A university robotics group needs a self-driving indoor cart to carry samples, tools and parcels between laboratories. It builds the carts for its own experiments and for partner institutes. The cart drives at walking pace along 1.8 m corridors. To come alongside a bench it must also move sideways and turn on the spot.

Goods for three recipients stay apart and are lifted off by hand. The group's instrument mounts use M6 nuts in 8 mm slots. They must fit along the sides and ends, and the side ones must shift outward without tools. The group supplies a forward stereo camera (175 × 30 × 33 mm), a depth camera for each side (90 × 25 × 25 mm) and a computer (120 × 150 × 52 mm).

People share the floor. The cart must stop for someone ahead, stop on touching something at a creep, and stop when a bystander asks it to. Switched off, it must still be pushable.

Cost matters moderately: this is a mid-priced machine. The maker is a small metalworking shop without press or casting dies. A closed mould must pay for itself over several hundred parts a year. Two people assemble with hand tools.

| Need | Target or limit |
|---|---|
| Volume | 20 a year |
| Payload | 30 kg, in any of the containers |
| Forward speed | 1.0 m/s |
| Running time | 4 h |
| Supply | 24 V; 900 W with all drives at rated load |
| Length × width × height, side mounts in | at most 1300 × 800 × 800 mm |
| Mass without payload | at most 120 kg |
| Containers | three, at least 12 litres each |
| Floor | dry and hard; all wheels carry with one raised 5 mm |
| Side mounts' adjustment | at least 100 mm |
| Person stepping on the front | 800 N down |
| Knock on a stop control | 150 N sideways |
| Parting top from base | at most 6 fasteners |

The designer's answer:

**What the wheels must carry and stop**

1. *Loads.* I budget 90 kg for the cart, but a first sum of the pieces comes to about 103 kg. I therefore size for 103 + 30 = 133 kg. That is 133 × 9.81 / 4 = 326 N a wheel, or about 420 N on the nearest one with the whole payload in an end container. Braking at 2.5 m/s² takes 133 × 2.5 = 333 N.

**Going sideways within 800 mm**

2. *Four mecanum wheels, 262 mm in diameter.* Two driven wheels with castors can't move sideways. Steered wheels can, but a wheel of 262 × 96 mm sweeps a 279 mm circle. Two abreast take 558 of the 800 mm, and they need four more motors. Fixed mecanum wheels leave room for a body 464 mm wide.

3. *Eleven rollers at 45°.* A 92 mm roller touches the floor over 30.5° of the wheel's turn, against a pitch of 32.7°, so the next one takes over almost without a gap. Ten would leave 5.5° bare. Two 3 mm steel plates with bent tabs hold the rollers. The plates sit on the spigots of an aluminium drum, and a pin in each flange fixes their angle.

4. *A 150 W motor with a 40:1 gearbox on each wheel.* 3000 / 40 = 75 rpm gives 1.03 m/s. Torque is 0.48 × 40 × 0.9 = 17.3 N m, against 333 / 4 × 0.131 = 10.9 N m for braking. A 20:1 box would give only 8.6 N m. Gearbox, motor, brake and encoder are 171 mm long, so opposite units stand in line with 18 mm between them.

5. *Separate axle bearings.* Side thrust at rated torque is 17.3 / 0.131 = 132 N, acting 131 mm below the axle. The contact wanders 31 mm to each side of the wheel's middle, so up to 420 N acts at an overhang of up to 21 + 31 = 52 mm. Together they make 17 + 22 = 39 N m. Bearings 25 mm apart turn that into about 2 kN on the outer 6204, whose static rating is above 6 kN. A jaw coupling keeps these loads off the gearbox.

**Four wheels on an uneven floor**

6. *A sprung swing arm for each wheel.* A mecanum cart steers by the balance of four thrusts, so no wheel may lift. A rocking axle would also keep them down, but one pivot would carry about 650 N and the body would stay unsprung. The arm is 120 mm long and its spring stands 205 mm from the pivot. 14 N/mm becomes 14 × (205/120)² = 41 N/mm at the wheel. One wheel raised 5 mm moves each arm about 1.25 mm and shifts 51 N. Buffers end the travel at 8.8 mm up and 4.2 mm down. The price is pitching: rated torque moves a wheel by 17.3 / 0.12 / 41 = 3.5 mm.

**Stopping before contact, and after it**

7. *A laser scanner for speed, a bumper for creeping.* From 1.03 m/s the cart needs 1.03 × 0.2 + 1.03² / 5 = 0.42 m. A bumper with that stroke is absurd. The scanner looks out under the bumper, 73 mm above the floor, and guards 0.8 m ahead over a width of 1.05 m. The bumper's 12.5 mm stroke serves only at 0.1 m/s.

8. *Two 18 mm stainless rods carry the bumper.* A foot on the end cap, 323 mm from the middle, loads the near rod with 800 × 473 / 300 = 1261 N. At the guide's face that gives 1261 × 61 / 573 = 134 MPa, against a yield of about 240. The guide bores are wider than high, so a push at one end tilts the bar without jamming it.

9. *Two stop buttons on tube posts*, with heads 696 mm above the floor. One is on the left, the other at the right-hand rear corner. With both on the left, someone on the right would have to reach 580 mm across the cart; to the corner it is 140 mm. A key switch frees the brakes for pushing, and either stop button still applies them.

**A top that comes away whole**

10. *A split at the neck.* A side hatch would reach the battery but not the drives. Instead, four M8 screws hold the whole top, and long keys reach them from above. Dowels guide it before the 32-way connector meets.

11. *A welded tube rack.* Its cross members are sleeves for the side rails' arms. Detent pins set the rails from 0 to 125 mm out in steps of 25. Rails and rack ends carry 30 mm profile with 8 mm slots. Three tapered bins stand on the deck.

**Four hours from one battery**

12. *25.6 V, 40 Ah, strapped low in the middle.* 1024 Wh × 0.9 / 219 W of mean use = 4.2 h. The drives take 720 W at rated load and everything else about 180 W. Drive power follows the left wall; signals and most lamp leads follow the right. Each motor lead hangs in an arch, with slack for the arm's swing.

**Making**

- Body, housing and brackets: 5052 sheet, laser-cut and folded, which needs no dies of its own.
- Rack and handles: 6063 tube, sawn and TIG welded. The bright frame is pushed together on nylon connectors.
- Arms: milled from 6061 plate, with their seats in one set-up. Drums, hubs, axles and bearing housings are turned.
- Roller treads: TPU moulded over grooved aluminium cores. 44 × 20 = 880 a year pay for a mould.
- Bumper guides and key guides: PA12 powder prints, since 40 and 80 a year pay for no mould.
- Bins: vacuum formed over an open plug, which 60 a year can pay for, with 9° of taper for release.
- Bought: motors, gearboxes, brakes, encoders, couplings, bearings, sensors, battery, switchgear.

**Assembly and service**

1. Weld and coat the base; fit bumper and scanner.
2. Lower in the arms with their gearmotors, push the pivot shafts through, then fit springs and caps.
3. Screw on the bearing units from outside.
4. Fit and wire the electrics, then fit the wheels, two of each hand.
5. Fit lid, housing, bright frame, rack, deck, stop stations, handles and bins.

For service, lift off the bins, undo four screws, and let two people lift the top.

**Check against the brief**

| Need | Verdict |
|---|---|
| 20 a year | met: no press or casting dies |
| 30 kg | strength to be tested; all of it in the middle bin sags the 2 mm deck by up to about 5 mm |
| 1.0 m/s | drives met: 1.03; among people held to 0.1 until the stereo camera's stop has passed its test |
| 4 h | to be tested: 4.2 by calculation, on an estimated mean use |
| 24 V, 900 W | to be tested: about 900 W, with nothing in hand |
| Size | met: 1175 × 723 × 712 mm, side mounts in and handles raised, still without the edges |
| 120 kg | met on the estimate of 103; to be weighed |
| Containers | met: three of about 17 litres |
| 5 mm floor | met at steady speed: the lightest wheel keeps about 2 mm of its downward travel; to be tested under hard braking |
| Mounts | met: 125 mm; M6 nuts, 8 mm slots |
| 800 N step | rods met at 134 MPa; plastic bumper ends and guide seats to be tested |
| 150 N knock | post met: 150 × 227 / 940 = 36 MPa across its corners at the foot, where welded 6063 yields at about 65, and about as much at its cable hole; bought box to be tested |
| Fasteners | met: 4 |
| Sideways, turning | met, at 0.1 m/s; turning sweeps a circle of 1.35 m in the 1.8 m corridor |
| Stopping for people | missed at rear, flanks and the front wheels' outer 39 mm, which don't stop on touch; the rest to be tested |
| Pushing when off | brakes free with the key, but only while the battery has charge: a release for a flat one isn't in the model yet; effort to be tested |
| Cameras, computer | met: all fit in the housing, 114 mm high inside against 52 for the tallest |
| Two people, hand tools | to be tried, above all pressing in bearings, bushes and clinch nuts |
| Cost | not costed; bought parts and working hours have to be priced |

These weak spots remain open:

- Rear and flanks have sonars but no contact stop. Pressure-sensitive edges must stop the cart there, as the bumper does in front. The bumper itself must grow wider, since its 646 mm leave the outer 39 mm of each front wheel bare. At the wheels' full 723 mm the turning circle grows to 1.39 m and a foot on the bumper's end loads the rod to about 145 MPa, which both still do. As for the edges, beyond the wheels' screw heads the 800 mm leave them 38 mm a side, and how they cover side rails that are pulled out has to be worked out.
- The scanner sees feet, not overhanging table tops. For whatever hangs lower than the cart's 712 mm, the computer stops the cart by what the stereo camera sees. How surely it does so has to be tested; until it has passed, the safety controller is set to 0.1 m/s wherever people are about.
- Doors narrower than 1.05 m fill its field, so the cart creeps through them. The group has yet to say whether that will do; if not, the field must be narrower at doors.

- The rack's posts stand 25 mm beside the neck screws, so the housing's 2 mm floor carries them in bending. Its stress with all 30 kg in an end bin has to be worked out before release; if it yields, the floor must be thicker there.

The model that follows still lacks the edges, the wider bumper and the brake release for a flat battery, and it can't be released without them.

design.py (build123d, millimetres) builds the pieces and their assembly, and ends with product, the parts list, where each made piece names the folder of its shop programs. Its other words: bodies: what moves as one, the first standing still; joins: how the copies of a body hold; joints: a tree, each at 0 in the pose drawn; stops: copies that meet at the end of a range; couples: gears, screws, belts and cables; followers: pushed along until they touch; rolls: how it runs on the floor; springs: their two ends; cables: drawn only; order: each copy with the way it comes from, and how far; show: about six seconds of the product at work; along: threaded on before the wire is fixed; carries: the load of its use; yearly: how many are made in a year; spec: the ratings, loads, sizes and flows of such a product; drives: what moves each axis; tools: tool points with their payload. Part 1 of 5:

FILE: design.py
"""Mecanum wheel carrier robot with a bin rack. The bumper end is -y."""

import math
from collections import defaultdict, namedtuple

from build123d import *


# ---------------------------------------------------------------- sizes
CLEAR = {3: 3.4, 4: 4.5, 5: 5.5, 6: 6.6, 8: 9}  # clearance holes; a hole drawn at 3, 4, 5, 6 or 8 is tapped
CLINCH = {4: (5.4, 7.9, 2), 5: (6.4, 8.7, 2), 6: (8.7, 11, 4)}  # clinch nuts: hole, body, height
CHASSIS_T, COVER_T, TRIM_T = 3, 2, 1.5
BEND_R = {CHASSIS_T: 4, COVER_T: 2, TRIM_T: 4}  # inside radius; the trim's is the shell's outside radius
PRESS, BUSH_PRESS, LEAD_IN = 0.012, 0.04, 0.5  # interference of a bearing's ring and of a bush; chamfer of a bore
PILOT_PLAY, HUB_PLAY = 0.05, 0.03  # off a spigot, and off the axle's hub seat
SEAM = 0.2  # half the gap of a welded mitre; the bead is left off

# Wheels
WHEELBASE, TRACK = 642, 612
ROLLERS, ROLLER_CIRCLE, ROLLER_ANGLE = 11, 112, 45
ROLLER_D, ROLLER_END_D, ROLLER_L = 38, 29.2, 92
AXLE_Z = ROLLER_CIRCLE + ROLLER_D / 2
CORE_D, CORE_BORE, CORE_L = 24, 17, 96  # the mould closes on the ends that stand out of the tread
CORE_GROOVES, CORE_GROOVE, CORE_GROOVE_PITCH = 4, (22, 6), 16  # they key the tread: count, root and width, pitch
ROLLER_BEARING, ROLLER_BEARING_AT = (8, 19, 6, 11.5), 40  # 698: bore, outside, width, inner ring; its inner face from the middle
PIN_D, PIN_L, PIN_THREAD, TAB_GAP = 6, 116, 10, 98
ROLLER_SLEEVE_D, ROLLER_SLEEVE_BORE, JOURNAL_D, JOURNAL_L, ROLLER_END_PLAY = 10, 6.2, 7.97, 9.25, 0.4
SPACER_D, SPACER_BORE = 11, 7.9
SPACER_L = (TAB_GAP - ROLLER_END_PLAY) / 2 - ROLLER_BEARING_AT - ROLLER_BEARING[2]
PLATE_T, PLATE_BEND_R, PLATE_GAP = 3, 3, 90
TAB_W, TAB_HOLE, TAB_SLIT, TOOTH_BACK, TOOTH_VALLEY = 22, 6.3, 3, 2, 52
DRUM_D, DRUM_WAIST, DRUM_BORE, DRUM_SPIGOT, DRUM_FLANGE = 166, 136, 128, 140, 12
DRUM_BOLTS, DRUM_BOLT_CIRCLE = 8, 152
CLOCK_PIN, CLOCK_HOLE, CLOCK_AT = (4, 12), 4.3, (DRUM_BOLT_CIRCLE / 2, 0)  # a pin in each flange lets a plate on in the one place where bolts and tabs both line up
WEB_AT, WEB_T = 4, 6  # from the wheel's middle outward
HUB_D, HUB_T, HUB_BOSS, HUB_L, HUB_BOLTS, HUB_BOLT_CIRCLE = 75, 10, 40, 30, 6, 58

# Drives, measured outward from the robot's middle
ARM_AT, ARM_T, ARM_L, ARM_HUB, ARM_EYE, ARM_WINDOW, ARM_WINDOW_AT = 180, 35, 120, 90, 44, 44, 68
ARM_CHAMBER, ARM_FLOOR, NOSE_L, NOSE_W, NOSE_ROOT, NOSE_TIP = 62, 7, 101, 27, 11, 3
ARM_RELIEF, ARM_KEY_HOLE = (42, 3.5), 7  # room for the coupling's hub behind the pilot, and the way to its set screw
SPRING_AT, BUMP, DROOP = 85, 4.2, 2  # the spring's distance beyond the axle; degrees up and down
HOUSING_AT = ARM_AT + ARM_T
HOUSING_FLANGE, HOUSING_FLANGE_T, HOUSING_D, HOUSING_L, HOUSING_SPIGOT, HOUSING_BOLT_CIRCLE, HOUSING_TAP = 86, 8, 58, 83, 4, 74, 11
AXLE_BEARING = (20, 47, 14, 28.6)  # 6204
CLIP_T, CLIP_GROOVE, CLIP_SLOT = 1.75, 49.5, 1.85  # DIN 472 for a 47 bore
COUPLING_D, COUPLING_GAP, COUPLING_SPIDER, COUPLING_SCREW = 40, 16, 12, 10  # jaw coupling size 19: hubs of 25, 66 over all
STUB_D, STUB_L, COLLAR_D, COLLAR_L, GEARBOX_SHOULDER = 14, 25, 26, 2, 5
GEARBOX_SHAFT = GEARBOX_SHOULDER + STUB_L
AXLE_AT = ARM_AT + GEARBOX_SHAFT + COUPLING_GAP
AXLE_D, AXLE_THREAD, AXLE_THREAD_L, AXLE_RELIEF = 20, 12, 25, (9.4, 4)
HUB_WASHER = (35, 12.5, 6)
AXLE_SLEEVE_D, AXLE_SLEEVE_BORE, AXLE_SLEEVE_L = 25, 20.2, 11
INNER_BEARING_AT = AXLE_AT + STUB_L + COLLAR_L
OUTER_BEARING_AT = INNER_BEARING_AT + AXLE_BEARING[2] + AXLE_SLEEVE_L
HUB_AT = TRACK / 2 + WEB_AT - HUB_T
HUB_SPACER_L = HUB_AT - OUTER_BEARING_AT - AXLE_BEARING[2]
SEAT_END = HUB_AT + HUB_L - 1 - AXLE_AT
AXLE_L = SEAT_END + AXLE_THREAD_L
Key = namedtuple("Key", "width length shaft_depth hub_depth")  # DIN 6885 A
WHEEL_KEY, STUB_KEY, MOTOR_KEY = Key(6, 20, 3.5, 2.8), Key(5, 20, 3, 2.3), Key(2, 8, 1.2, 1)
WHEEL_KEY_AT, STUB_KEY_AT = HUB_AT + HUB_L / 2 - 1 - AXLE_AT, STUB_L / 2 - 0.5
FRAME_SIZE, GEARBOX_L, GEARBOX_PILOT, GEARBOX_BOLT_CIRCLE, RATIO = 60, 66, 40, 52, 40  # 60 frame planetary gearbox
MOTOR_D, MOTOR_L, MOTOR_FLANGE, MOTOR_PILOT, MOTOR_BOLT_CIRCLE, MOTOR_SHAFT = 58, 60, 7, 50, 70, 8
MOTOR_PLUG, MOTOR_KEYS = (32, 37), (15, -MOTOR_L - 5)  # the plug behind the face and above the axis; keys for gearbox and brake
INPUT_SCREW = 12 - GEARBOX_L
BRAKE_D, BRAKE_L, BRAKE_BOLT_CIRCLE, BRAKE_DISC, BRAKE_PLATE, BRAKE_COIL, BRAKE_LEADS = 56, 29, 48, 5, 3, 8.15, (14.4, 42.75)
ENCODER_D, ENCODER_L, ENCODER_BASE, ENCODER_PLUG = 36, 16, 1.5, (9, 24)
MOTOR_AT = ARM_AT - GEARBOX_L
BRAKE_AT = MOTOR_AT - MOTOR_L
ENCODER_AT = BRAKE_AT - BRAKE_L
PIVOT_Y, PIVOT_D, PIVOT_L = WHEELBASE / 2 - ARM_L, 20, 470
BUSH_D, BUSH_L, BUSH_FLANGE, BUSH_FLANGE_T = 26, 15, 32, 3
SEAT_D, SEAT_FLANGE, SEAT_CORNER, SEAT_T, SEAT_SCREWS, PIVOT_TAP, ARM_PLAY = 30, (70, 36), 10, 8, 52, 18, 0.1  # the pivot shaft's seat in each wall
CLAMP_D, CLAMP_L, CLAMP_SCREWS, CLAMP_SLIT, CLAMP_SEAT = 40, 15, 29, 1.6, 6.5  # two-piece clamp collar, 20 bore
BUFFER_D, BUFFER_H, BUFFER_STUD = 20, 15, 18
Coil = namedtuple("Coil", "outer wire turns free fitted")
WHEEL_SPRING, BUMPER_SPRING = Coil(28, 3.2, 5, 53, 45), Coil(24, 2, 10, 60, 51)  # 14 N/mm, and 41 at the wheel; 1.5 N/mm
CHANNEL_H, CHANNEL_LEG, CHANNEL_T, CHANNEL_L = 100, 50, 6, 60
SPRING_X, SPRING_HOLE, SPRING_CAP, SPRING_CAP_SCREWS = ARM_AT + ARM_T / 2, 30, (58, 36, 5), 44

# Base
BASE_X, BASE_Y, BASE_BOTTOM, BASE_TOP, CHAMFER, BASE_FLANGE = 232, 525, 65, 257, 12, 20
FLOOR_Z = BASE_BOTTOM + CHASSIS_T
WALL_X = BASE_X - CHASSIS_T
SEAT_SPIGOT = BASE_X - HOUSING_AT - BUSH_FLANGE_T - ARM_PLAY
AXLE_WINDOW, SHIELD_D, SHIELD_BORE, SHIELD_T, SHIELD_PLAY = 92, 116, 55, 3, 0.2  # a rubber disc rides on each bearing housing and covers its window
SHIELD_GROOVE, SHIELD_ROOT = (BASE_X - HOUSING_AT, BASE_X - HOUSING_AT + SHIELD_T + SHIELD_PLAY), 56.5  # the disc is stretched by 3% and grips the root
DRAIN, FLANGE_NOTCH = (0, 490), 16
RELEASE_Z, RELEASE_WINDOW = 108, (38, 48)  # brake release switch on the rear pod
POD_DEPTH, POD_CHAMFER, POD_BOTTOM, POD_TOP, END_POD_X, SIDE_POD_Y = 30, 15, 68, 240, 220, 178
END_LAMP_X, END_LAMP_Z, SIDE_LAMP_Z, SIDE_SOCKET_Y = 145, 167, 146, 106
POD_SCREW = (-145, 180)
LAMP_W, LAMP_H, LAMP_T, LAMP_SCREWS, LAMP_BODY, LAMP_LENS, BEZEL_SCREWS = 122, 92, 5, (102, 31), (76, 72, 55), 46, (68, 30)
LAMP_BEZEL, LAMP_FRAME, LAMP_LEAD = 82, 56, 26
SOCKET_W, SOCKET_T, SOCKET_SCREWS, SOCKET_HOLE = 50, 6, 38, 41
FLAP_D, FLAP_SEAM, FLAP_TOP, FLAP_HINGE = 45, 14, 19, (26, 34)
MARKER_Y, MARKER_Z, MARKER_L, MARKER_SCREWS, MARKER_GLAND = 469, 200, 84, 75, 6
NECK_X, NECK_Y = BASE_X - CHAMFER, BASE_Y - CHAMFER
NECK_SIDE_W, NECK_END_W, NECK_BAR_H = 30, 25, 15
POST_X, POST_Y, POST_D, POST_TAP = 200, 265, 20, 15
NECK_BOLT_Y, NECK_POST_L = 290, 16
KEY_HOLE = 9  # lets a long key down to the four neck screws, which free the whole top
KEY_WELL, KEY_WELL_H, KEY_GUIDE_WALL, KEY_GUIDE_RING = 16.6, 28, 2, 10  # the well in which a neck screw rises and stays captive
Stud = namedtuple("Stud", "thread length pilot neck")  # pilot and thread relief, each as diameter and length
STUD_TIP, PILOT_EDGE = 0.12, 0.3  # chamfers: of a stud, as a share of its thread, and of its pilot
DOWEL_D, DOWEL_L, DOWEL_TIP, DOWEL_HOLES = 12, 57, (5, 12), (14, 13)  # two diagonal dowels guide the top, all four are its feet
DOWEL_STUD, DOWEL_TOMMY = Stud(6, 15.5, (8.8, 1.6), (4.4, 3)), 3.5  # the pilot centres the dowel in the housing's floor
LID_H, LID_T = 17, TRIM_T
LID_TOP = BASE_TOP + NECK_BAR_H + NECK_POST_L + LID_T
HARNESS_AT, HARNESS_BODY, HARNESS_SCREWS, HARNESS_TAIL, HARNESS_MATE = (-170, 55), (18, 44), 62, 14, 9  # drawer connector between base and top
HARNESS_PLATE, HARNESS_PLATE_X, HARNESS_PLATE_SCREWS = (58, 84), -184, 50
HARNESS_FLOAT, HARNESS_FUNNEL, FLOAT_BUSH = 1.5, 2, (7, 13, 1)  # the socket floats on two bushes: body, flange and its thickness
HARNESS_Z = BASE_TOP + NECK_BAR_H + CHASSIS_T
HARNESS_WAYS = {"usb": -16, "sonars": -8, "supply": 0, "front station": 8, "rear station": 16}
HARNESS_JOINT = LID_TOP + NECK_POST_L - 2.5
CLIP_BORE, CLIP_REACH, CLIP_YS, CLIP_Z = 26, 17, (-330, -165, 0, 165, 330), 222  # cable clips on both walls

# Bumper
BUMPER_Y, BUMPER_Z, BUMPER_D, BUMPER_H = -581, 100, 20, 40
BUMPER_BAR_L, BUMPER_COLLAR_L, BUMPER_END_L, BUMPER_CAP_L, TENON_L = 452, 11, 70, 16, 20
SPINE, SPINE_IN_BAR, SPINE_PLAY, BUMPER_CAP_END = (10, 25), 45, 0.3, 3  # a flat bar runs from the bumper bar into each cap
SPINE_L = SPINE_IN_BAR + BUMPER_COLLAR_L + BUMPER_END_L + BUMPER_CAP_L - BUMPER_CAP_END - 1
STOP_PAD, STOP_PAD_X = (12.7, 3.5), 195  # the bar lands on two pads, and is then still the foremost part
BUMPER_TRAVEL = -BUMPER_Y - BUMPER_D / 2 - BASE_Y - POD_DEPTH - STOP_PAD[1]
ROD_X, ROD_D, ROD_STUD = 150, 18, Stud(10, 16, (12.8, 2.5), (7.7, 3))
ROD_TAP, ROD_TOMMY, TOMMY_AT, ROD_HOLE, NUT_BLOCK = 11, 5.5, 8, 13, (30, 12, 32)  # each rod's shoulder clamps the bar's back wall on a block inside
ROD_WINDOW = (BUMPER_SPRING.outer + 6, BUMPER_SPRING.outer + 2)  # in pod and wall
GUIDE_AT = -BUMPER_Y - BUMPER_D / 2 - BUMPER_SPRING.fitted
GUIDE_L, GUIDE_W, GUIDE_TOP, GUIDE_FOOT = 70, 34, 16, (64, 11)  # the guides stand on the floor
GUIDE_SCREWS = [(x, z) for x in (-24, 24) for z in (39, 61)]  # across, and behind the guide's face
GUIDE_BORE = (ROD_D + 3, ROD_D + 0.5)  # wider than high, so that a push at one end tilts the bar and doesn't jam it
STRIKER_D, STRIKER_L, STRIKER_LAND, STRIKER_RAMP, STRIKER_PILOT = 25, 15, 8, 35, 3
ROD_L = BUMPER_SPRING.fitted + GUIDE_L + STRIKER_PILOT
SWITCH, SWITCH_FOOT, SWITCH_HOLES, SWITCH_ROLLER = (30, 42, 18), 17, [(-10, 23), (10, 23)], (12, 4)  # limit switch, measured from its roller
SWITCH_LIFT, SWITCH_TRAVEL, UPRIGHT_T = 3.7, 4.2, 10  # it stands 0.3 pressed, trips 1.5 further and is forced open at 2.9
SWITCH_UP = (STRIKER_D + SWITCH_ROLLER[0]) / 2 - SWITCH_LIFT
SWITCH_AT = GUIDE_L + STRIKER_LAND + SWITCH_ROLLER[0] / 2 * math.tan(math.radians(STRIKER_RAMP / 2)) + SWITCH_LIFT / math.tan(math.radians(STRIKER_RAMP))

# Safety scanner: it hangs head down behind the bumper, and looks out under the front pod and the bar
SCAN_Y, SCAN_Z, FRONT_POD_BOTTOM = -520, 73, 79  # its axis and its plane
SCANNER, SCANNER_HOOD, SCANNER_BODY = 60, (40, 52), (-23, 15, 62)  # square; hood at tip and root; tip, root and base above the plane
SCANNER_SCREWS, SCANNER_PLUG = [(-22, 40), (22, 40)], (12, 10, (-18, 20))
SCANNER_WINDOW, SCANNER_WINDOW_TOP, FAN_WINDOW = SCANNER + 6, 195, 110  # in the front wall; the wide foot frees a fan of 160 degrees
CRADLE_Z, CRADLE_HALF, CRADLE_FLANGE, CRADLE_SCREWS = (86, 130), 40, 70, (116, 24)
SKID_W, SKID_Z, SKID_TIP = 44, 46, -540  # a tongue of the cradle guards the hood from below

# Battery and electrics on the floor
BATTERY, PAD_T, PAD_SQUEEZE, STRAP_W, STRAP_T, TRAY_Y, TRAY_LIP, STRAP_SCREW_Y = (166, 240, 170), 10, 3, 40, 3, 150, 15, 138
STRAP_H, STRAP_Y, STRAP_R = BATTERY[2] + PAD_T - PAD_SQUEEZE + STRAP_T, BATTERY[1] / 2 + 1 + STRAP_T, 4
EAR, EAR_T = 7, 3  # a unit's screws stand this far beyond its case
Unit = namedtuple("Unit", "size places")  # case; x, y and turn of each copy
DRIVER = Unit((70, 100, 32), [(x, y, 0) for x, y in ((-62, -425), (62, 425), (62, -425), (-62, 425))])
DRIVER_PLUGS, PLUG_H = {"encoder": -36, "safe": -18, "motor": 0, "bus": 18, "supply": 36}, 6
FUSE_BLOCK = Unit((76, 90, 34), [(148, 105, 0)])
CONTACTOR = Unit((40, 40, 62), [(145, -50, 90), (145, -4, 90)])
MAIN_FUSE = Unit((24, 62, 26), [(145, -115, 90)])
BRANCH_FUSE = Unit((18, 50, 24), [(145, -146, 90), (145, -86, 90), (145, 31, 90)])  # charging, control, service sockets
LIGHT_FUSE = Unit(BRANCH_FUSE.size, [(145, 460, 90), (-30, 245, 90), (60, 245, 90)])  # brake release, brakes, safety controller
BRAKE_RELAY = Unit((36, 60, 30), [(-125, 250, 90)])
DIODE = Unit((30, 50, 24), [(125, -250, 90)])
CONVERTER = Unit((74, 74, 32), [(-145, 55, 0)])
SAFETY_CONTROLLER = Unit((60, 72, 90), [(-140, 142, 90)])
FLOOR_UNITS = {"Motor driver": DRIVER, "Fuse block": FUSE_BLOCK, "Contactor": CONTACTOR, "Main fuse": MAIN_FUSE, "Branch fuse": BRANCH_FUSE, "Charging diode": DIODE,
               "Converter": CONVERTER, "Safety controller": SAFETY_CONTROLLER, "Light fuse": LIGHT_FUSE, "Brake relay": BRAKE_RELAY}
BOARD, BOARD_HOLES, BOARD_AT, STANDOFF_D, STANDOFF_H = (84, 130, 1.6), (74, 120), (-143, -85), 4.2, 11
BOARD_PLUGS = {"supply": (32, -44), "lamps": (32, -20), "markers": (32, 2), "safety": (32, 26), "sonars": (12, 56), "drivers": (-14, 56), "usb": (-24, -16)}
TERMINAL_X, TERMINAL_Y = 55, 90
BLOCK_STUDS, CONTACTOR_STUDS, FUSE_STUDS, BRANCH_STUDS = [(x, y) for x in (-28, 28) for y in (-33, -11, 11, 33)], [(-11, 0), (11, 0)], [(0, 20), (0, -20)], [(0, 15), (0, -15)]
CONVERTER_PLUGS, COMPUTER_PLUGS = [(0, y) for y in (-26, -10, 20)], [(0, y) for y in range(-50, 51, 20)]
SAFETY_PLUGS = dict(zip(("coils", "board", "scanner", "sonars", "front station", "rear station", "pilot", "release", "drivers", "left bumper", "right bumper", "supply", "brake feed", "brakes"),
                        [(x, y) for x in (-19, 0, 19) for y in range(-24, 25, 12)]))
RELAY_PLUGS = {"minus": (0, -18), "release": (0, -6), "run": (0, 6), "brakes": (0, 18)}

# Upper housing
SHELL_X, SHELL_Y, SHELL_TOP = 248, 542, 424
SHELL_BOTTOM = LID_TOP + NECK_POST_L
SHELL_FLOOR_Z, SHELL_FLOOR_LIP = SHELL_BOTTOM + COVER_T, 17
POST_L = SHELL_TOP - COVER_T - SHELL_FLOOR_Z
END_SONAR_X, END_SONAR_Z, SIDE_SONAR_Y, SIDE_SONAR_Z, SONAR_D, PANEL_HOLE = 160, 362, 449, 356, 32, 22.3
STEREO, STEREO_Z, STEREO_WINDOW, BASELINE = (175, 30, 33), 358, (174, 26), 120
DEPTH_CAMERA, DEPTH_Y, DEPTH_Z = (90, 25, 25), -15, 348
CAMERA_SCREWS, BRACKET_W, BRACKET_H, BRACKET_FOOT, BRACKET_SCREW = 45, 70, 62, 30, 20
CAMERA_GAP = COVER_T + 1
ANTENNA_X = 75  # on the rear
GROMMET, GROMMET_LIP = (12, 8, 16, 2), 14.5  # for the leads to the stop stations: hole, bore, flange and its thickness
COMPUTER = Unit((120, 150, 52), [(0, -110, 90)])
FLOOR_WINDOW, FLOOR_WINDOWS, FLOOR_WINDOWS_AT = (130, 110), (170, 150), (0, 380)  # they lighten and air the housing: size, pitch and middle of the four
FLOOR_CLIPS, SHELL_CLIP_YS, SHELL_CLIP_Z = [(-110, 200), (0, -300)], (200, -200), 368
TRIM_Y, TRIM_DEEP_Y, TRIM_STEP, TRIM_LOW, TRIM_HIGH, TRIM_INNER_X, TRIM_SCREW_Z = 500, 412, 15, 378, 397, 211, 387
TRIM_SCREWS = (-396, -132, 132, 396)

# Bright frame, rack, rails and bins
Section = namedtuple("Section", "w h wall")
Cut = namedtuple("Cut", "section length start end", defaults=(0, 0))  # a sawn length on its centre line, and its mitres
TUBE_R = 2
SQUARE, MEMBER, SLEEVE, SOCKET = Section(20, 20, 2), Section(25, 20, 2), Section(45, 25, 2), Section(25, 25, 2)
ARM_TUBE, RAIL_TUBE, BRIGHT = Section(20, 40, 2), Section(20, 40, 2), Section(20, 20, 1.5)
BRIGHT_END_Y, BRIGHT_TEE_Y, SPIGOT_L = 466, 175, 30
BRIGHT_Z = SHELL_TOP + BRIGHT.h / 2
BRIGHT_SHORT, BRIGHT_LONG, BRIGHT_CROSS = (Cut(BRIGHT, n - BRIGHT.w) for n in (BRIGHT_END_Y - BRIGHT_TEE_Y, 2 * BRIGHT_TEE_Y, 2 * POST_X))
RACK_Y, RACK_X, RACK_HALF, RACK_CORNER = -15, 219.5, 519.5, 40  # the rack's middle; its members' centre lines
RACK_BOTTOM = SHELL_TOP + BRIGHT.h
RACK_TOP = RACK_BOTTOM + SLEEVE.h
MEMBER_Z = RACK_TOP - MEMBER.h / 2
INNER_SLEEVE_Y, OUTER_SLEEVE_Y, ARM_PIN_X = 165, 362, 222
RACK_SLEEVE = Cut(SLEEVE, 2 * RACK_X + MEMBER.w)
RACK_CENTRE = Cut(MEMBER, 2 * INNER_SLEEVE_Y - SLEEVE.w)
RACK_MIDDLE = Cut(MEMBER, OUTER_SLEEVE_Y - INNER_SLEEVE_Y - SLEEVE.w)
RACK_SHORT = Cut(MEMBER, RACK_HALF - RACK_CORNER - OUTER_SLEEVE_Y - SLEEVE.w / 2, 0, -22.5)
RACK_DIAGONAL = Cut(MEMBER, RACK_CORNER * math.sqrt(2), 22.5, -22.5)
RACK_END = Cut(MEMBER, 2 * (RACK_X - RACK_CORNER), 22.5, -22.5)
LUG, LUG_HOLE = (40, 30, SLEEVE.h - MEMBER.h), 10
GUSSET, GUSSET_X, GUSSET_H, GUSSET_LEAN = Section(15, 15, 2), 221, 93, 26
GUSSET_POST = Cut(GUSSET, GUSSET_H, 0, -45)
GUSSET_TOP = Cut(GUSSET, 29, 45, -(90 - GUSSET_LEAN) / 2)
GUSSET_BRACE = Cut(GUSSET, GUSSET_H / math.cos(math.radians(GUSSET_LEAN)), (90 - GUSSET_LEAN) / 2, -GUSSET_LEAN)
HANDLE_X, HANDLE_BOTTOM, HANDLE_TOP, HANDLE_CORNER, HANDLE_PINS = 167, 485, 652, 34, (502, 552)
# Two stop stations stand on posts, at the rack's +x edge and at its rear corner at -x, heads up and level with the bins' rims
Station = namedtuple("Station", "length post turn offset")  # the box's length; the post's place, the way its lead leaves, and where it stands under the box
STATION_W, STATION_H, STATION_BASE, STATION_WALL, STATION_SCREWS, STATION_PLATE_T, STATION_GLAND = 68, 53, 27, 2.5, (40, 14), 5, (15, 14)
STOP_POST, POST_OUTLET, LEAD_REACH, POST_NOTCH, CORNER_CUT = Cut(SOCKET, 130), 35, 55, 35, 80
STATION_Z = RACK_TOP + STOP_POST.length + STATION_PLATE_T
FRONT_STATION = Station(136, (RACK_X, -218), 180, (0, -34))
REAR_STATION = Station(STATION_W, (17 - RACK_X, RACK_Y + RACK_HALF - RACK_CORNER + 17), 315, (17, 0))
STATION_BUTTONS = {"Reset button": 12, "Jog button": 44}  # along the front box, behind its stop button
HANDLE_SOCKET = Cut(SOCKET, 108)
HANDLE_LEG = Cut(SQUARE, HANDLE_TOP - HANDLE_CORNER - HANDLE_BOTTOM, 0, -22.5)
HANDLE_KNEE = Cut(SQUARE, HANDLE_CORNER * math.sqrt(2), 22.5, -22.5)
HANDLE_GRIP = Cut(SQUARE, 2 * (HANDLE_X - HANDLE_CORNER), 22.5, -22.5)
ARM_START, ARM_SETTINGS = 12, range(0, 126, 25)
RAIL_ARM = Cut(ARM_TUBE, 295, 0, 45)
RAIL_ARM_Z = RACK_BOTTOM + SLEEVE.wall + ARM_TUBE.w / 2
ARM_TOP, ARM_CAP = RAIL_ARM_Z + ARM_TUBE.w / 2, (39, 27)
RAIL_FOOT, RAIL_LIFT = (16, 30), 22
RAIL_X, RAIL_START, RAIL_OUT = 309, 55, {-1: 0, 1: 25}  # all rails are alike; those at +x are pinned one hole out
RAIL, DEFLECTOR = Cut(RAIL_TUBE, 422, 0, -22.5), Cut(RAIL_TUBE, 95, 22.5, 0)
PROFILE, SLOT_W, SLOT_LIP, SLOT_ROOM, SLOT_DEPTH, PROFILE_CORE, PROFILE_VOID = 30, 8.2, 2.1, 16.5, 9, 8, 3
SIDE_PROFILE_L, END_PROFILE_L, SIDE_PROFILE_AT, SIDE_SCREWS, END_SCREWS = 400, 346, 206, 360, 240
LOCK_PIN_D, LOCK_PIN_GRIP, LOCK_PIN_TIP, LOCK_PIN_EYE, PULL_RING = 6, SLEEVE.h, 7, 7.25, (25, 1.5)  # detent pins for the rails
LOCK_PIN_HOLE, ARM_HOLE = 6.2, 7.2  # the ball catches under the sleeve; the wider holes let both arms of a rail line up
SNAP_D, SNAP_STAND, SNAP_LEAF = 6, 3.2, (38, 8, 0.5)  # snap buttons for the handles
CRUSH_D, CRUSH_BORE = 10, 7  # a sleeve takes each screw's pull across its tube
CRUSH_HOLE = CRUSH_D + 0.2
STUDS, STUD_MARGIN, ANGLE_W, ANGLE_L, ANGLE_T, ANGLE_HOLE = 8, 43.5, 26, 29, 4, 18
DECK_X, DECK_Y, DECK_CORNER, DECK_TONGUE, DECK_SCREW_X, DECK_PILOT = 209, 505, 42, (140, 528), 100, 3.3
BIN_MOUTH, BIN_H, BIN_TAPER, BIN_T, BIN_EDGE = (382, 324), 227, 9, 2.2, 10
NOTCH_W, NOTCH_DEPTH, NOTCH_R, NOTCH_TURN = 44, 30, 4, 14
BINS = [(26, y) for y in (-367, 12, 337)]  # they stand loose
BUMPER_BAR, BUMPER_END = Cut(Section(BUMPER_D, BUMPER_H, 3), BUMPER_BAR_L), Cut(Section(BUMPER_D, BUMPER_H, 2), BUMPER_END_L)

NECK_BOLTS = [(i * POST_X, j * NECK_BOLT_Y) for i in (-1, 1) for j in (-1, 1)]
POSTS = [(i * POST_X, j * POST_Y) for i in (-1, 1) for j in (-1, 1)]
CAP_SCREW_YS = [j * (WHEELBASE / 2 + SPRING_AT) + k * SPRING_CAP_SCREWS / 2 for j in (-1, 1) for k in (-1, 1)]
HARNESS_EARS = [(HARNESS_AT[0], HARNESS_AT[1] + s * HARNESS_SCREWS / 2) for s in (-1, 1)]
GUIDE_NUTS = [(s * ROD_X + x, z - GUIDE_AT) for s in (-1, 1) for x, z in GUIDE_SCREWS]
STATION_LEADS = [(x + LEAD_REACH * math.cos(math.radians(turn)), y + LEAD_REACH * math.sin(math.radians(turn))) for _, (x, y), turn, _ in (FRONT_STATION, REAR_STATION)]
HARNESS_FIXINGS = [(NECK_SIDE_W / 2 - NECK_X, HARNESS_AT[1] + s * HARNESS_PLATE_SCREWS / 2) for s in (-1, 1)]

UP, DOWN = (Align.CENTER, Align.CENTER, Align.MIN), (Align.CENTER, Align.CENTER, Align.MAX)
SIDES = (-1, 1)
CORNERS = [(-1, -1), (1, 1), (1, -1), (-1, 1)]  # like wheels stand diagonally


# ---------------------------------------------------------------- features that many pieces share
def outline(points, plane=Plane.XY):
    with BuildSketch(plane) as sketch:
        Polygon(*points, align=None)
    return sketch.sketch


def spun(*points, mode=Mode.ADD):
    """Revolves an outline of (radius, z) about z."""
    revolve(outline(points, Plane.XZ), Axis.Z, mode=mode)


def round_bar(d, z0, z1, at=(0, 0), mode=Mode.ADD):
    add(Solid.make_cylinder(d / 2, z1 - z0, Plane((*at, z0))), mode=mode)


def bore(d, z0, z1, at=(0, 0)):
    round_bar(d, z0, z1, at, Mode.SUBTRACT)


def circle_of(d, count, start=0):
    return [(d / 2 * math.cos(a), d / 2 * math.sin(a)) for a in (math.radians(start + 360 * k / count) for k in range(count))]


def grid_of(dx, dy, at=(0, 0)):
    return [(at[0] + i * dx / 2, at[1] + j * dy / 2) for i in SIDES for j in SIDES]


def holes(plane, d, points, depth):
    """Holes from a plane into the piece, against the plane's normal."""
    with BuildSketch(plane) as sketch:
        with Locations(*points):
            Circle(d / 2)
    extrude(sketch.sketch, depth, dir=-plane.z_dir, mode=Mode.SUBTRACT)


def windows(plane, size, radius, points, depth, turn=0):
    with BuildSketch(plane) as sketch:
        with Locations(*points):
            RectangleRounded(*size, radius) if 2 * radius < size[1] else SlotOverall(*size, rotation=turn)
    extrude(sketch.sketch, depth, dir=-plane.z_dir, mode=Mode.SUBTRACT)


def facing(x=0, y=0, distance=0):
    """The upright plane that looks along x or y at a distance from the middle; its own y is up."""
    return Plane((x * distance, y * distance, 0), (-y, x, 0), (x, y, 0))


def level(z):
    return Plane.XY.offset(z)


def leaf(plane, points, t):
    """A flat of a sheet metal piece."""
    extrude(outline(points, plane), t, dir=plane.z_dir)


def strip(plane, half, length, t):
    leaf(plane, [(-half, 0), (half, 0), (half, length), (-half, length)], t)


def fold(plane, a, b, angle, t, r=None):
    """Bends the sheet at its edge a-b, toward the plane's normal if the angle is positive. Gives the plane of the next flat, with y leading on."""
    r = r or BEND_R[t]
    p, q = plane.from_local_coords(a), plane.from_local_coords(b)
    along, middle = (q - p).normalized(), (p + q) / 2
    axis = Axis(middle + plane.z_dir * (t + r if angle > 0 else -r), along if angle > 0 else -along)
    revolve(Face(Wire.make_polygon([p, q, q + plane.z_dir * t, p + plane.z_dir * t])), axis, abs(angle))
    turn = Axis((0, 0, 0), axis.direction)
    return Plane(axis.position + (middle - axis.position).rotate(turn, abs(angle)), along, plane.z_dir.rotate(turn, abs(angle)))


def fold_at(plane, half, reach, angle, t, r=None):
    return fold(plane, (-half, reach), (half, reach), angle, t, r)


def setback(t, angle=45):
    """From the sharp outside corner to where the bend begins."""
    return (BEND_R[t] + t) * math.tan(math.radians(angle / 2))


def inner_corner(c, t):
    """How far a chamfer's inner face begins from the box's corner."""
    return c + t * (math.sqrt(2) - 1) + SEAM


def chamfered(plane, half, reach, c, t):
    """Two bends of 45 degrees with a chamfer between them, pointed to meet its neighbours. Gives the next flat's plane."""
    width, tip = c * math.sqrt(2) - 2 * setback(t), half + c + setback(t) - (inner_corner(c, t) + t) / 2 - SEAM
    slope = fold_at(plane, half, reach, 45, t)
    leaf(slope, [(-half, 0), (half, 0), (tip, width / 2), (half, width), (-half, width), (-tip, width / 2)], t)
    return fold_at(slope, half, width, 45, t)


def corner_flanges(wall, half, length, c, t, pointed):
    """The chamfered upright corners at both ends of a wall; pointed is the end (0 or length) that meets the other chamfers."""
    width, point = (inner_corner(c, t) - SEAM - t) * math.sqrt(2) - BEND_R[t] * math.tan(math.radians(22.5)), c + setback(t) - (inner_corner(c, t) + t) / 2 - SEAM
    for side in SIDES:
        flange = fold(wall, *[(side * half, 0), (side * half, length)][::-side], 45, t)
        end = side if pointed == 0 else -side
        middle = c / math.sqrt(2) - setback(t)
        leaf(flange, [(-end * length / 2, 0), (end * length / 2, 0), (end * (length / 2 + point), middle), (end * length / 2, width), (-end * length / 2, width)], t)


def cap(face, half_x, half_y, depth, c, t):
    """An open box with chamfered edges from one blank; face is its outer face and looks inward."""
    edge = c + setback(t)
    leaf(face, [(x * (half_x - edge), y * (half_y - edge)) for x, y in ((-1, -1), (1, -1), (1, 1), (-1, 1))], t)
    for turn, half, reach in ((0, half_x, half_y), (180, half_x, half_y), (90, half_y, half_x), (270, half_y, half_x)):
        wall = chamfered(Plane(face.location * Rot(0, 0, turn)), half - edge, reach - edge, c, t)
        if turn % 180:
            strip(wall, half - inner_corner(c, t), depth - edge, t)
        else:
            strip(wall, half - edge, depth - edge, t)
            corner_flanges(wall, half - edge, depth - edge, c, t, 0)


def tray(face, half_x, half_y, depth, t):
    """A flat with four square lips."""
    edge = setback(t, 90)
    leaf(face, [(x * (half_x - edge), y * (half_y - edge)) for x, y in ((-1, -1), (1, -1), (1, 1), (-1, 1))], t)
    for turn, half, reach in ((0, half_x, half_y), (180, half_x, half_y), (90, half_y, half_x), (270, half_y, half_x)):
        strip(fold_at(Plane(face.location * Rot(0, 0, turn)), half - edge, reach - edge, 90, t), half - edge, depth - edge, t)


def mitred(sketch, start, length, first, last):
    """A length of a section drawn on YZ, along x from start, with its mitres."""
    over = 60
    slant = lambda mitre, y: y * math.tan(math.radians(mitre))
    extrude(Pos(start - over, 0, 0) * sketch, length + 2 * over, dir=(1, 0, 0))
    y = sketch.bounding_box().max.Y + 1
    ends = [(start + slant(first, -y), -y), (start + length + slant(last, -y), -y), (start + length + slant(last, y), y), (start + slant(first, y), y)]
    extrude(outline(ends), over, both=True, mode=Mode.INTERSECT)


def sawn(cut):
    """A rectangular tube along x from 0."""
    w, h, wall = cut.section
    with BuildSketch(Plane.YZ) as sketch:
        RectangleRounded(w, h, TUBE_R)
        Rectangle(w - 2 * wall, h - 2 * wall, mode=Mode.SUBTRACT)
    mitred(sketch.sketch, 0, cut.length, cut.start, cut.end)


def across(cut, d, places):
    """Holes through both walls of a tube, along its y."""
    holes(Plane((0, -cut.section.w / 2, 0), (1, 0, 0), (0, -1, 0)), d, [(x, 0) for x in places], cut.section.w)


def sleeved(cut, places):
    """Holes across a tube, wide enough for a sleeve in its +y wall."""
    across(cut, CLEAR[6], places)
    holes(facing(y=1, distance=cut.section.w / 2), CRUSH_HOLE, [(-x, 0) for x in places], cut.section.wall)


def through(cut, d, places):
    """Holes through both walls of a tube, along its z."""
    holes(level(cut.section.h / 2), d, [(x, 0) for x in places], cut.section.h)


def keyseat(key, shaft_d, z):
    """A closed keyway in a shaft, on its +x side."""
    windows(Plane((shaft_d / 2, 0, z), (0, 0, 1), (1, 0, 0)), (key.length, key.width), key.width, [(0, 0)], key.shaft_depth)


def keyway(key, shaft_d, z0, z1):
    """An open keyway in a bore, on its +x side."""
    extrude(outline([(0, -key.width / 2), (shaft_d / 2 + key.hub_depth, -key.width / 2), (shaft_d / 2 + key.hub_depth, key.width / 2), (0, key.width / 2)], level(z0)),
            z1 - z0, dir=(0, 0, 1), mode=Mode.SUBTRACT)


def hexagon(across_flats, z0, z1, mode=Mode.ADD):
    extrude(outline(circle_of(across_flats / math.cos(math.pi / 6), 6), level(z0)), z1 - z0, dir=(0, 0, 1), mode=mode)


def block(w, h, z0, z1, radius=0, at=(0, 0), mode=Mode.ADD):
    with BuildSketch(level(z0)) as sketch:
        with Locations(at):
            Rectangle(w, h) if not radius else RectangleRounded(w, h, radius) if 2 * radius < h else SlotOverall(w, h)
    extrude(sketch.sketch, z1 - z0, dir=(0, 0, 1), mode=mode)


def plain_ring(d, hole, length, edge=0.3):
    """A plain turned ring with broken outer edges."""
    spun((hole / 2, 0), (d / 2 - edge, 0), (d / 2, edge), (d / 2, length - edge), (d / 2 - edge, length), (hole / 2, length))


def harness_holes(top, t, play=0.5):
    """The window and screw holes for a half of the drawer connector."""
    windows(top, [size + 2 * play for size in HARNESS_BODY], 2, [HARNESS_AT], t)
    holes(top, CLINCH[4][0], HARNESS_EARS, t)


def ears(unit):
    """Where the two screws of each copy of a unit stand."""
    reach = unit.size[1] / 2 + EAR
    return [(x - s * reach * math.sin(math.radians(turn)), y + s * reach * math.cos(math.radians(turn))) for x, y, turn in unit.places for s in SIDES]


# ---------------------------------------------------------------- wheels (z runs outward along the axle)
def wheel_plate(hand):
    """A toothed ring whose tabs are bent square to the rollers."""
    lean = math.radians(ROLLER_ANGLE)
    seat = TAB_GAP / 2
    corner = (seat - PLATE_GAP / 2 * math.cos(lean)) / math.sin(lean)
    tangent = PLATE_BEND_R * math.tan(lean / 2)
    bend, hole = corner - tangent, (seat * math.sin(lean) - corner) / math.cos(lean) - tangent
    inner, outer = ROLLER_CIRCLE - TAB_W / 2, ROLLER_CIRCLE + TAB_W / 2
    tooth = [(outer, TOOTH_BACK), (outer, bend), (inner, bend), (inner, bend - TAB_SLIT), (inner - TAB_SLIT, bend - TAB_SLIT), (inner - TAB_SLIT, TOOTH_VALLEY)]
    turns = [hand * 360 * k / ROLLERS for k in range(ROLLERS)]
    on_each_tooth = lambda points: [tuple(Vector(x, hand * y).rotate(Axis.Z, turn))[:2] for turn in turns for x, y in points]
    with BuildPart() as plate:
        leaf(Plane.XY, on_each_tooth(tooth), PLATE_T)
        holes(level(PLATE_T), TAB_SLIT, on_each_tooth([(inner - TAB_SLIT / 2, bend - TAB_SLIT)]), PLATE_T)  # the slit beside each tab ends in a half round
        bore(DRUM_SPIGOT + 0.4, 0, PLATE_T)
        holes(level(PLATE_T), CLEAR[6], circle_of(DRUM_BOLT_CIRCLE, DRUM_BOLTS, 180 / DRUM_BOLTS), PLATE_T)
        bore(CLOCK_HOLE, 0, PLATE_T, CLOCK_AT)
        for turn in turns:
            tab = fold(Plane.XY.rotated((0, 0, turn)), *[(inner, hand * bend), (outer, hand * bend)][::hand], -ROLLER_ANGLE, PLATE_T, PLATE_BEND_R)
            with BuildSketch(tab):
                Rectangle(TAB_W, hole, align=(Align.CENTER, Align.MIN))
                with Locations((0, hole)):
                    Circle(TAB_W / 2)
                    Circle(TAB_HOLE / 2, mode=Mode.SUBTRACT)
            extrude(amount=PLATE_T)
    return plate.part


def make_wheel_plate_left():
    return wheel_plate(-1)


def make_wheel_plate_right():
    return wheel_plate(1)


def make_wheel_drum():
    face, end = PLATE_GAP / 2, PLATE_GAP / 2 + PLATE_T
    rim = [(DRUM_WAIST / 2, face - DRUM_FLANGE), (DRUM_D / 2, face - DRUM_FLANGE), (DRUM_D / 2, face), (DRUM_SPIGOT / 2, face), (DRUM_SPIGOT / 2, end - 0.5),
           (DRUM_SPIGOT / 2 - 0.5, end), (DRUM_BORE / 2 + 1, end), (DRUM_BORE / 2, end - 1)]
    with BuildPart() as drum:
        spun(*rim, (DRUM_BORE / 2, WEB_AT + WEB_T), (HUB_BOSS / 2, WEB_AT + WEB_T), (HUB_BOSS / 2, WEB_AT + 0.8), (HUB_BOSS / 2 + 0.8, WEB_AT), (DRUM_BORE / 2, WEB_AT),
             *[(r, -z) for r, z in rim[::-1]])
        holes(level(face), 6, circle_of(DRUM_BOLT_CIRCLE, DRUM_BOLTS, 180 / DRUM_BOLTS), PLATE_GAP)
        holes(level(WEB_AT + WEB_T), CLEAR[6], circle_of(HUB_BOLT_CIRCLE, HUB_BOLTS, 30), WEB_T)
        bore(CLOCK_PIN[0], -face, face, CLOCK_AT)
    return drum.part


def make_wheel_hub():
    boss = (HUB_BOSS - PILOT_PLAY) / 2
    with BuildPart() as hub:
        spun((AXLE_D / 2 + 0.5, 0), (HUB_D / 2 - 0.5, 0), (HUB_D / 2, 0.5), (HUB_D / 2, HUB_T), (boss, HUB_T), (boss, HUB_L - 1), (boss - 1, HUB_L), (AXLE_D / 2, HUB_L), (AXLE_D / 2, 0.5))
        keyway(WHEEL_KEY, AXLE_D, 0, HUB_L)
        holes(level(HUB_T), 6, circle_of(HUB_BOLT_CIRCLE, HUB_BOLTS, 30), HUB_T)
    return hub.part


def core_outside(half):
    """The core's outside from -half to half, with its grooves."""
    root, width = CORE_GROOVE
    middles = [CORE_GROOVE_PITCH * (k - (CORE_GROOVES - 1) / 2) for k in range(CORE_GROOVES)]
    grooves = [(d / 2, z + side * width / 2) for z in middles for d, side in ((CORE_D, -1), (root, -1), (root, 1), (CORE_D, 1))]
    return [(CORE_D / 2, -half), *grooves, (CORE_D / 2, half)]


def make_roller_tread():
    """The barrel follows the wheel's circle; its ribs fill the core's grooves."""
    half = ROLLER_L / 2
    with BuildPart() as tread:
        with BuildSketch(Plane.XZ):
            with BuildLine():
                ThreePointArc((ROLLER_END_D / 2, -half), (ROLLER_D / 2, 0), (ROLLER_END_D / 2, half))
                Polyline((ROLLER_END_D / 2, half), *core_outside(half)[::-1], (ROLLER_END_D / 2, -half))
            make_face()
        revolve(axis=Axis.Z)
    return tread.part


def make_roller_core():
    half, seat = CORE_L / 2, (ROLLER_BEARING[1] - PRESS) / 2
    end = [(seat + 0.4, half), (seat, half - 0.4), (seat, ROLLER_BEARING_AT), (CORE_BORE / 2, ROLLER_BEARING_AT)]
    with BuildPart() as core:
        spun(*core_outside(half), *end, *[(r, -z) for r, z in end[::-1]])
    return core.part


def make_roller_axle():
    """M6 at both ends."""
    with BuildPart() as pin:
        Cylinder(PIN_D / 2, PIN_L)
        chamfer(pin.edges().filter_by(GeomType.CIRCLE), 0.7)
    return pin.part


def make_roller_sleeve():
    """Reaches from tab to tab and alone takes the nuts' pull; the bearings slide on its journals, with end play"""
    half, r = TAB_GAP / 2, JOURNAL_D / 2
    end = [(ROLLER_SLEEVE_BORE / 2, half), (r - 0.15, half), (r, half - 0.15), (r, half - JOURNAL_L), (ROLLER_SLEEVE_D / 2, half - JOURNAL_L)]
    with BuildPart() as sleeve:
        spun(*end, *[(x, -z) for x, z in end[::-1]])
    return sleeve.part


def make_roller_spacer():
    """Pressed on flush with the sleeve's end, so that a roller is one unit"""
    inside, outside = SPACER_BORE / 2, SPACER_D / 2
    with BuildPart() as spacer:
        spun((inside + 0.3, 0), (outside - 0.2, 0), (outside, 0.2), (outside, SPACER_L), (inside, SPACER_L), (inside, 0.3))
    return spacer.part


# ---------------------------------------------------------------- drives and suspension
def plan_of_arm():
    """The axle is at the origin, the pivot at -x, the spring's nose at +x."""
    lean = math.asin((ARM_HUB - ARM_EYE) / 2 / ARM_L)
    flank = lambda x, d, side: (x - d / 2 * math.sin(lean), side * d / 2 * math.cos(lean))
    with BuildSketch() as plan:
        Circle(ARM_HUB / 2)
        with Locations((-ARM_L, 0)):
            Circle(ARM_EYE / 2)
        Polygon(flank(0, ARM_HUB, 1), flank(-ARM_L, ARM_EYE, 1), flank(-ARM_L, ARM_EYE, -1), flank(0, ARM_HUB, -1), align=None)
        Rectangle(NOSE_L, NOSE_W, align=(Align.MIN, Align.CENTER))
        fillet([v for v in plan.vertices() if 0 < v.X < ARM_HUB / 2], NOSE_ROOT)
        fillet(plan.vertices().group_by(Axis.X)[-1], NOSE_TIP)
    return plan.sketch


def make_swing_arm():
    with BuildPart() as arm:
        extrude(plan_of_arm(), ARM_T, dir=(0, 0, 1))
        bore(GEARBOX_PILOT, 0, ARM_T)
        bore(*ARM_RELIEF, ARM_T)
        bore(ARM_CHAMBER, ARM_FLOOR, ARM_T)
        bore(BUSH_D, 0, ARM_T, (-ARM_L, 0))
        bore(ARM_WINDOW, 0, ARM_T, (-ARM_WINDOW_AT, 0))
        faces = arm.faces().sort_by(Axis.Z)
        chamfer([wire.edge() for face in (faces[0], faces[-1]) for wire in face.inner_wires()], LEAD_IN)
        holes(level(ARM_FLOOR), CLEAR[5], circle_of(GEARBOX_BOLT_CIRCLE, 4, 45), ARM_FLOOR)
        holes(level(ARM_T), 5, circle_of(HOUSING_BOLT_CIRCLE, 4, 45), HOUSING_TAP)
        holes(level(ARM_T), 4.2, circle_of(HOUSING_BOLT_CIRCLE, 4, 45), HOUSING_TAP + 3)
        holes(facing(y=-1, distance=NOSE_W / 2), 6, [(SPRING_AT, ARM_T / 2)], NOSE_W)
        holes(facing(y=-1, distance=ARM_HUB / 2), ARM_KEY_HOLE, [(0, GEARBOX_SHAFT - STUB_L + COUPLING_SCREW)], ARM_HUB)
    return arm.part


def make_bearing_housing():
    seat, spigot = AXLE_BEARING[1] / 2, (ARM_CHAMBER - PILOT_PLAY) / 2
    first, (near, far) = OUTER_BEARING_AT - HOUSING_AT, SHIELD_GROOVE
    with BuildPart() as housing:
        spun((seat + 0.8, -HOUSING_SPIGOT), (spigot - 0.8, -HOUSING_SPIGOT), (spigot, 0.8 - HOUSING_SPIGOT), (spigot, 0), (HOUSING_FLANGE / 2, 0), (HOUSING_FLANGE / 2, HOUSING_FLANGE_T),
             (HOUSING_D / 2, HOUSING_FLANGE_T), (HOUSING_D / 2, HOUSING_L - 1), (HOUSING_D / 2 - 1, HOUSING_L), (seat + 0.8, HOUSING_L), (seat, HOUSING_L - 0.8), (seat, 0.8 - HOUSING_SPIGOT))
        for z in (first - CLIP_SLOT, first + AXLE_BEARING[2]):
            bore(CLIP_GROOVE, z, z + CLIP_SLOT)
        spun((SHIELD_ROOT / 2, near), (HOUSING_D / 2, near), (HOUSING_D / 2, far), (SHIELD_ROOT / 2, far), mode=Mode.SUBTRACT)
        holes(level(HOUSING_FLANGE_T), CLEAR[5], circle_of(HOUSING_BOLT_CIRCLE, 4, 45), HOUSING_FLANGE_T)
    return housing.part


def make_axle_shield():
    with BuildPart() as disc:
        round_bar(SHIELD_D, 0, SHIELD_T)
        bore(SHIELD_BORE, 0, SHIELD_T)
    return disc.part

def make_drive_axle():
    """Coupling stub, collar, bearing seats, hub seat and M12 end."""
    hub_seat, (relief_d, relief_l) = HUB_AT - HUB_SPACER_L - AXLE_AT, AXLE_RELIEF
    slip, seat = (AXLE_D - HUB_PLAY) / 2, (AXLE_D + PRESS) / 2
    with BuildPart() as axle:
        spun((0, 0), (STUB_D / 2 - 0.5, 0), (STUB_D / 2, 0.5), (STUB_D / 2, STUB_L), (COLLAR_D / 2, STUB_L), (COLLAR_D / 2, STUB_L + COLLAR_L), (seat, STUB_L + COLLAR_L),
             (seat, hub_seat), (slip, hub_seat), (slip, SEAT_END - 1), (slip - 1, SEAT_END), (relief_d / 2, SEAT_END), (relief_d / 2, SEAT_END + relief_l),
             (AXLE_THREAD / 2, SEAT_END + relief_l), (AXLE_THREAD / 2, AXLE_L - 1.2), (AXLE_THREAD / 2 - 1.2, AXLE_L), (0, AXLE_L))
        keyseat(STUB_KEY, STUB_D, STUB_KEY_AT)
        keyseat(WHEEL_KEY, AXLE_D, WHEEL_KEY_AT)
    return axle.part


def make_axle_sleeve():
    with BuildPart() as sleeve:
        plain_ring(AXLE_SLEEVE_D, AXLE_SLEEVE_BORE, AXLE_SLEEVE_L)
    return sleeve.part


def make_hub_spacer():
    with BuildPart() as spacer:
        plain_ring(AXLE_SLEEVE_D, AXLE_SLEEVE_BORE, HUB_SPACER_L)
    return spacer.part


def make_hub_washer():
    with BuildPart() as washer:
        plain_ring(*HUB_WASHER)
    return washer.part


def make_pivot_shaft():
    """An M8 screw draws each end into its seat, so that the shaft ties the walls together."""
    half = PIVOT_L / 2
    with BuildPart() as shaft:
        Cylinder((PIVOT_D - HUB_PLAY) / 2, PIVOT_L)
        chamfer(shaft.edges().filter_by(GeomType.CIRCLE), 1)
        for d, depth in ((8, PIVOT_TAP), (6.8, PIVOT_TAP + 4)):
            bore(d, -half, depth - half)
            bore(d, half - depth, half)
    return shaft.part


def make_pivot_seat():
    """Its flange lies on the wall's outside, z = 0; its spigot reaches in to the arm's bush."""
    with BuildPart() as seat:
        block(*SEAT_FLANGE, 0, SEAT_T, SEAT_CORNER)
        round_bar(SEAT_D, -SEAT_SPIGOT, 0)
        bore(PIVOT_D, -SEAT_SPIGOT, PIVOT_L / 2 - BASE_X)
        chamfer(seat.faces().sort_by(Axis.Z)[0].edges(), LEAD_IN)
        bore(CLEAR[8], 0, SEAT_T)
        holes(level(SEAT_T), CLEAR[6], circle_of(SEAT_SCREWS, 2), SEAT_T)
    return seat.part


def make_wheel_spring():
    with BuildPart() as spring:
        round_bar(WHEEL_SPRING.outer, 0, WHEEL_SPRING.fitted)
        bore(WHEEL_SPRING.outer - 2 * WHEEL_SPRING.wire, 0, WHEEL_SPRING.fitted)
    return spring.part


def make_spring_channel():
    """Along x from 0; its back is on z = 0. The spring drops in through the leg at -y."""
    half, middle, out = CHANNEL_H / 2, CHANNEL_L / 2, WALL_X - SPRING_X
    side = [(half, 0), (half, CHANNEL_LEG), (half - CHANNEL_T, CHANNEL_LEG), (half - CHANNEL_T, CHANNEL_T)]
    upper = facing(y=-1, distance=half)
    with BuildPart() as channel:
        extrude(outline([*side, *[(-y, z) for y, z in side[::-1]]], Plane.YZ), CHANNEL_L, dir=(1, 0, 0))
        holes(facing(y=1, distance=half), 6, [(-middle, out)], CHANNEL_T)
        holes(upper, SPRING_HOLE, [(middle, out)], CHANNEL_T)
        holes(upper, 5, [(middle + s * SPRING_CAP_SCREWS / 2, out) for s in SIDES], CHANNEL_T)
    return channel.part


def make_spring_cap():
    """Screwed down on the spring; it carries the upper buffer."""
    with BuildPart() as plate:
        block(*SPRING_CAP[:2], 0, SPRING_CAP[2], 4)
        bore(6, 0, SPRING_CAP[2])
        holes(level(SPRING_CAP[2]), CLEAR[5], circle_of(SPRING_CAP_SCREWS, 2), SPRING_CAP[2])
    return plate.part


# ---------------------------------------------------------------- base (z as in the robot)
FLOOR_SCREWS = [p for unit in FLOOR_UNITS.values() for p in ears(unit)]
SEAT_NUTS = [(s * PIVOT_Y, AXLE_Z + k * SEAT_SCREWS / 2) for s in SIDES for k in SIDES]
CRADLE_NUTS, SCANNER_BACK = grid_of(*CRADLE_SCREWS, (0, sum(CRADLE_Z) / 2)), SCAN_Y + SCANNER / 2
ROD_PLACES = [(s * ROD_X, BUMPER_Z) for s in SIDES]


def make_base_tub():
    t = CHASSIS_T
    edge, low = CHAMFER + setback(t), setback(t, 90)
    half, wall_half, floor_x = BASE_Y - edge, BASE_Y - inner_corner(CHAMFER, t), BASE_X - low
    floor = [(floor_x, half), (BASE_X - edge, half), (BASE_X - edge, BASE_Y - t)]
    floor += [(-x, y) for x, y in floor[::-1]]
    with BuildPart() as tub:
        leaf(level(BASE_BOTTOM), floor + [(-x, -y) for x, y in floor], t)
        for side in SIDES:
            wall = fold_at(level(BASE_BOTTOM).rotated((0, 0, -90 * side)), half, floor_x, 90, t)
            height = BASE_TOP - BASE_BOTTOM - edge - low
            strip(wall, wall_half, height, t)
            top = chamfered(wall, half, height, CHAMFER, t)
            leaf(top, [(-half, 0), (half, 0), (half - BASE_FLANGE - SEAM, BASE_FLANGE), (BASE_FLANGE + SEAM - half, BASE_FLANGE)], t)
            skin = facing(x=side, distance=BASE_X)
            holes(skin, AXLE_WINDOW, [(s * WHEELBASE / 2, AXLE_Z) for s in SIDES], t)
            holes(skin, SEAT_D + 0.3, [(s * PIVOT_Y, AXLE_Z) for s in SIDES], t)
            holes(skin, CLINCH[6][0], SEAT_NUTS, t)
            drilled = [-POST_Y, POST_Y, -NECK_BOLT_Y, NECK_BOLT_Y, *CAP_SCREW_YS, *[-side * y for _, y in HARNESS_FIXINGS]]
            windows(level(BASE_TOP), (FLANGE_NOTCH + 6, FLANGE_NOTCH), 3, [(side * SPRING_X, y) for y in drilled], t)  # under each hole of the neck bar
            windows(skin, (LAMP_BODY[0] + 8, LAMP_BODY[1] + 8), 8, [(0, SIDE_LAMP_Z)], t)
            holes(skin, SOCKET_W, [(-SIDE_SOCKET_Y, SIDE_LAMP_Z)], t)
            holes(skin, 3, [(s * MARKER_Y + k * MARKER_SCREWS / 2, MARKER_Z) for s in SIDES for k in SIDES], t)
            holes(skin, 7, [(s * MARKER_Y, MARKER_Z) for s in SIDES], t)
        inside = level(FLOOR_Z)
        holes(inside, CLINCH[4][0], FLOOR_SCREWS, t)
        holes(inside, STANDOFF_D, grid_of(*BOARD_HOLES, BOARD_AT), t)
        holes(inside, CLINCH[6][0], [(0, s * STRAP_SCREW_Y) for s in SIDES] + GUIDE_NUTS, t)
        holes(inside, CLEAR[6], [DRAIN], t)
        windows(inside, (SCANNER_HOOD[1] + 2, 2 * (BASE_Y + SCANNER_BACK + t + 2)), 3, [(0, -BASE_Y)], t)  # for the scanner's hood
    return tub.part


def end_wall(bumper):
    """Drawn at the front."""
    t = CHASSIS_T
    edge = CHAMFER + setback(t)
    half, height = BASE_X - edge, BASE_TOP - BASE_BOTTOM - edge
    skin = facing(y=-1, distance=BASE_Y)
    with BuildPart() as wall:
        face = Plane((0, -BASE_Y, BASE_BOTTOM), (-1, 0, 0), (0, 1, 0))
        strip(face, half, height, t)
        corner_flanges(face, half, height, CHAMFER, t, height)
        top = chamfered(face, half, height, CHAMFER, t)
        leaf(top, [(-half, 0), (half, 0), (half - BASE_FLANGE - SEAM, BASE_FLANGE), (BASE_FLANGE + SEAM - half, BASE_FLANGE)], t)
        windows(skin, (LAMP_BODY[0] + 8, LAMP_BODY[1] + 8), 8, [(s * END_LAMP_X, END_LAMP_Z) for s in SIDES], t)
        if bumper:
            windows(skin, ROD_WINDOW, ROD_WINDOW[1], ROD_PLACES, t)
            windows(skin, (SCANNER_WINDOW, 2 * (SCANNER_WINDOW_TOP - BASE_BOTTOM)), 8, [(0, BASE_BOTTOM)], t)  # for the scanner and the inlet above it
            windows(skin, (FAN_WINDOW, 2 * (FRONT_POD_BOTTOM - BASE_BOTTOM)), 3, [(0, BASE_BOTTOM)], t)
            holes(skin, CLINCH[4][0], CRADLE_NUTS, t)
        else:
            holes(skin, SOCKET_W, [(0, END_LAMP_Z)], t)
            windows(skin, RELEASE_WINDOW, 4, [(0, RELEASE_Z)], t)
    return wall.part


def make_front_wall():
    return end_wall(True)


def make_rear_wall():
    return end_wall(False)


POD_SKIN = facing(y=-1, distance=POD_DEPTH)
END_LAMPS, END_SOCKET = [(s * END_LAMP_X, END_LAMP_Z) for s in SIDES], (0, END_LAMP_Z)
SIDE_LAMPS, SIDE_SOCKET = [(0, SIDE_LAMP_Z)], (-SIDE_SOCKET_Y, SIDE_LAMP_Z)


def pod(half, lamps, socket, bottom=POD_BOTTOM):
    """A chamfered bulge, drawn with its rim on y = 0 and its face toward -y."""
    cap(Plane((0, -POD_DEPTH, (POD_TOP + bottom) / 2), (0, 0, 1), (0, 1, 0)), (POD_TOP - bottom) / 2, half, POD_DEPTH, POD_CHAMFER, COVER_T)
    windows(POD_SKIN, (LAMP_BODY[0] + 2, LAMP_BODY[1] + 2), 8, lamps, COVER_T)
    holes(POD_SKIN, CLINCH[5][0], [p for lamp in lamps for p in grid_of(*LAMP_SCREWS, lamp)], COVER_T)
    holes(POD_SKIN, SOCKET_HOLE, [socket], COVER_T)
    holes(POD_SKIN, CLINCH[4][0], grid_of(SOCKET_SCREWS, SOCKET_SCREWS, socket), COVER_T)
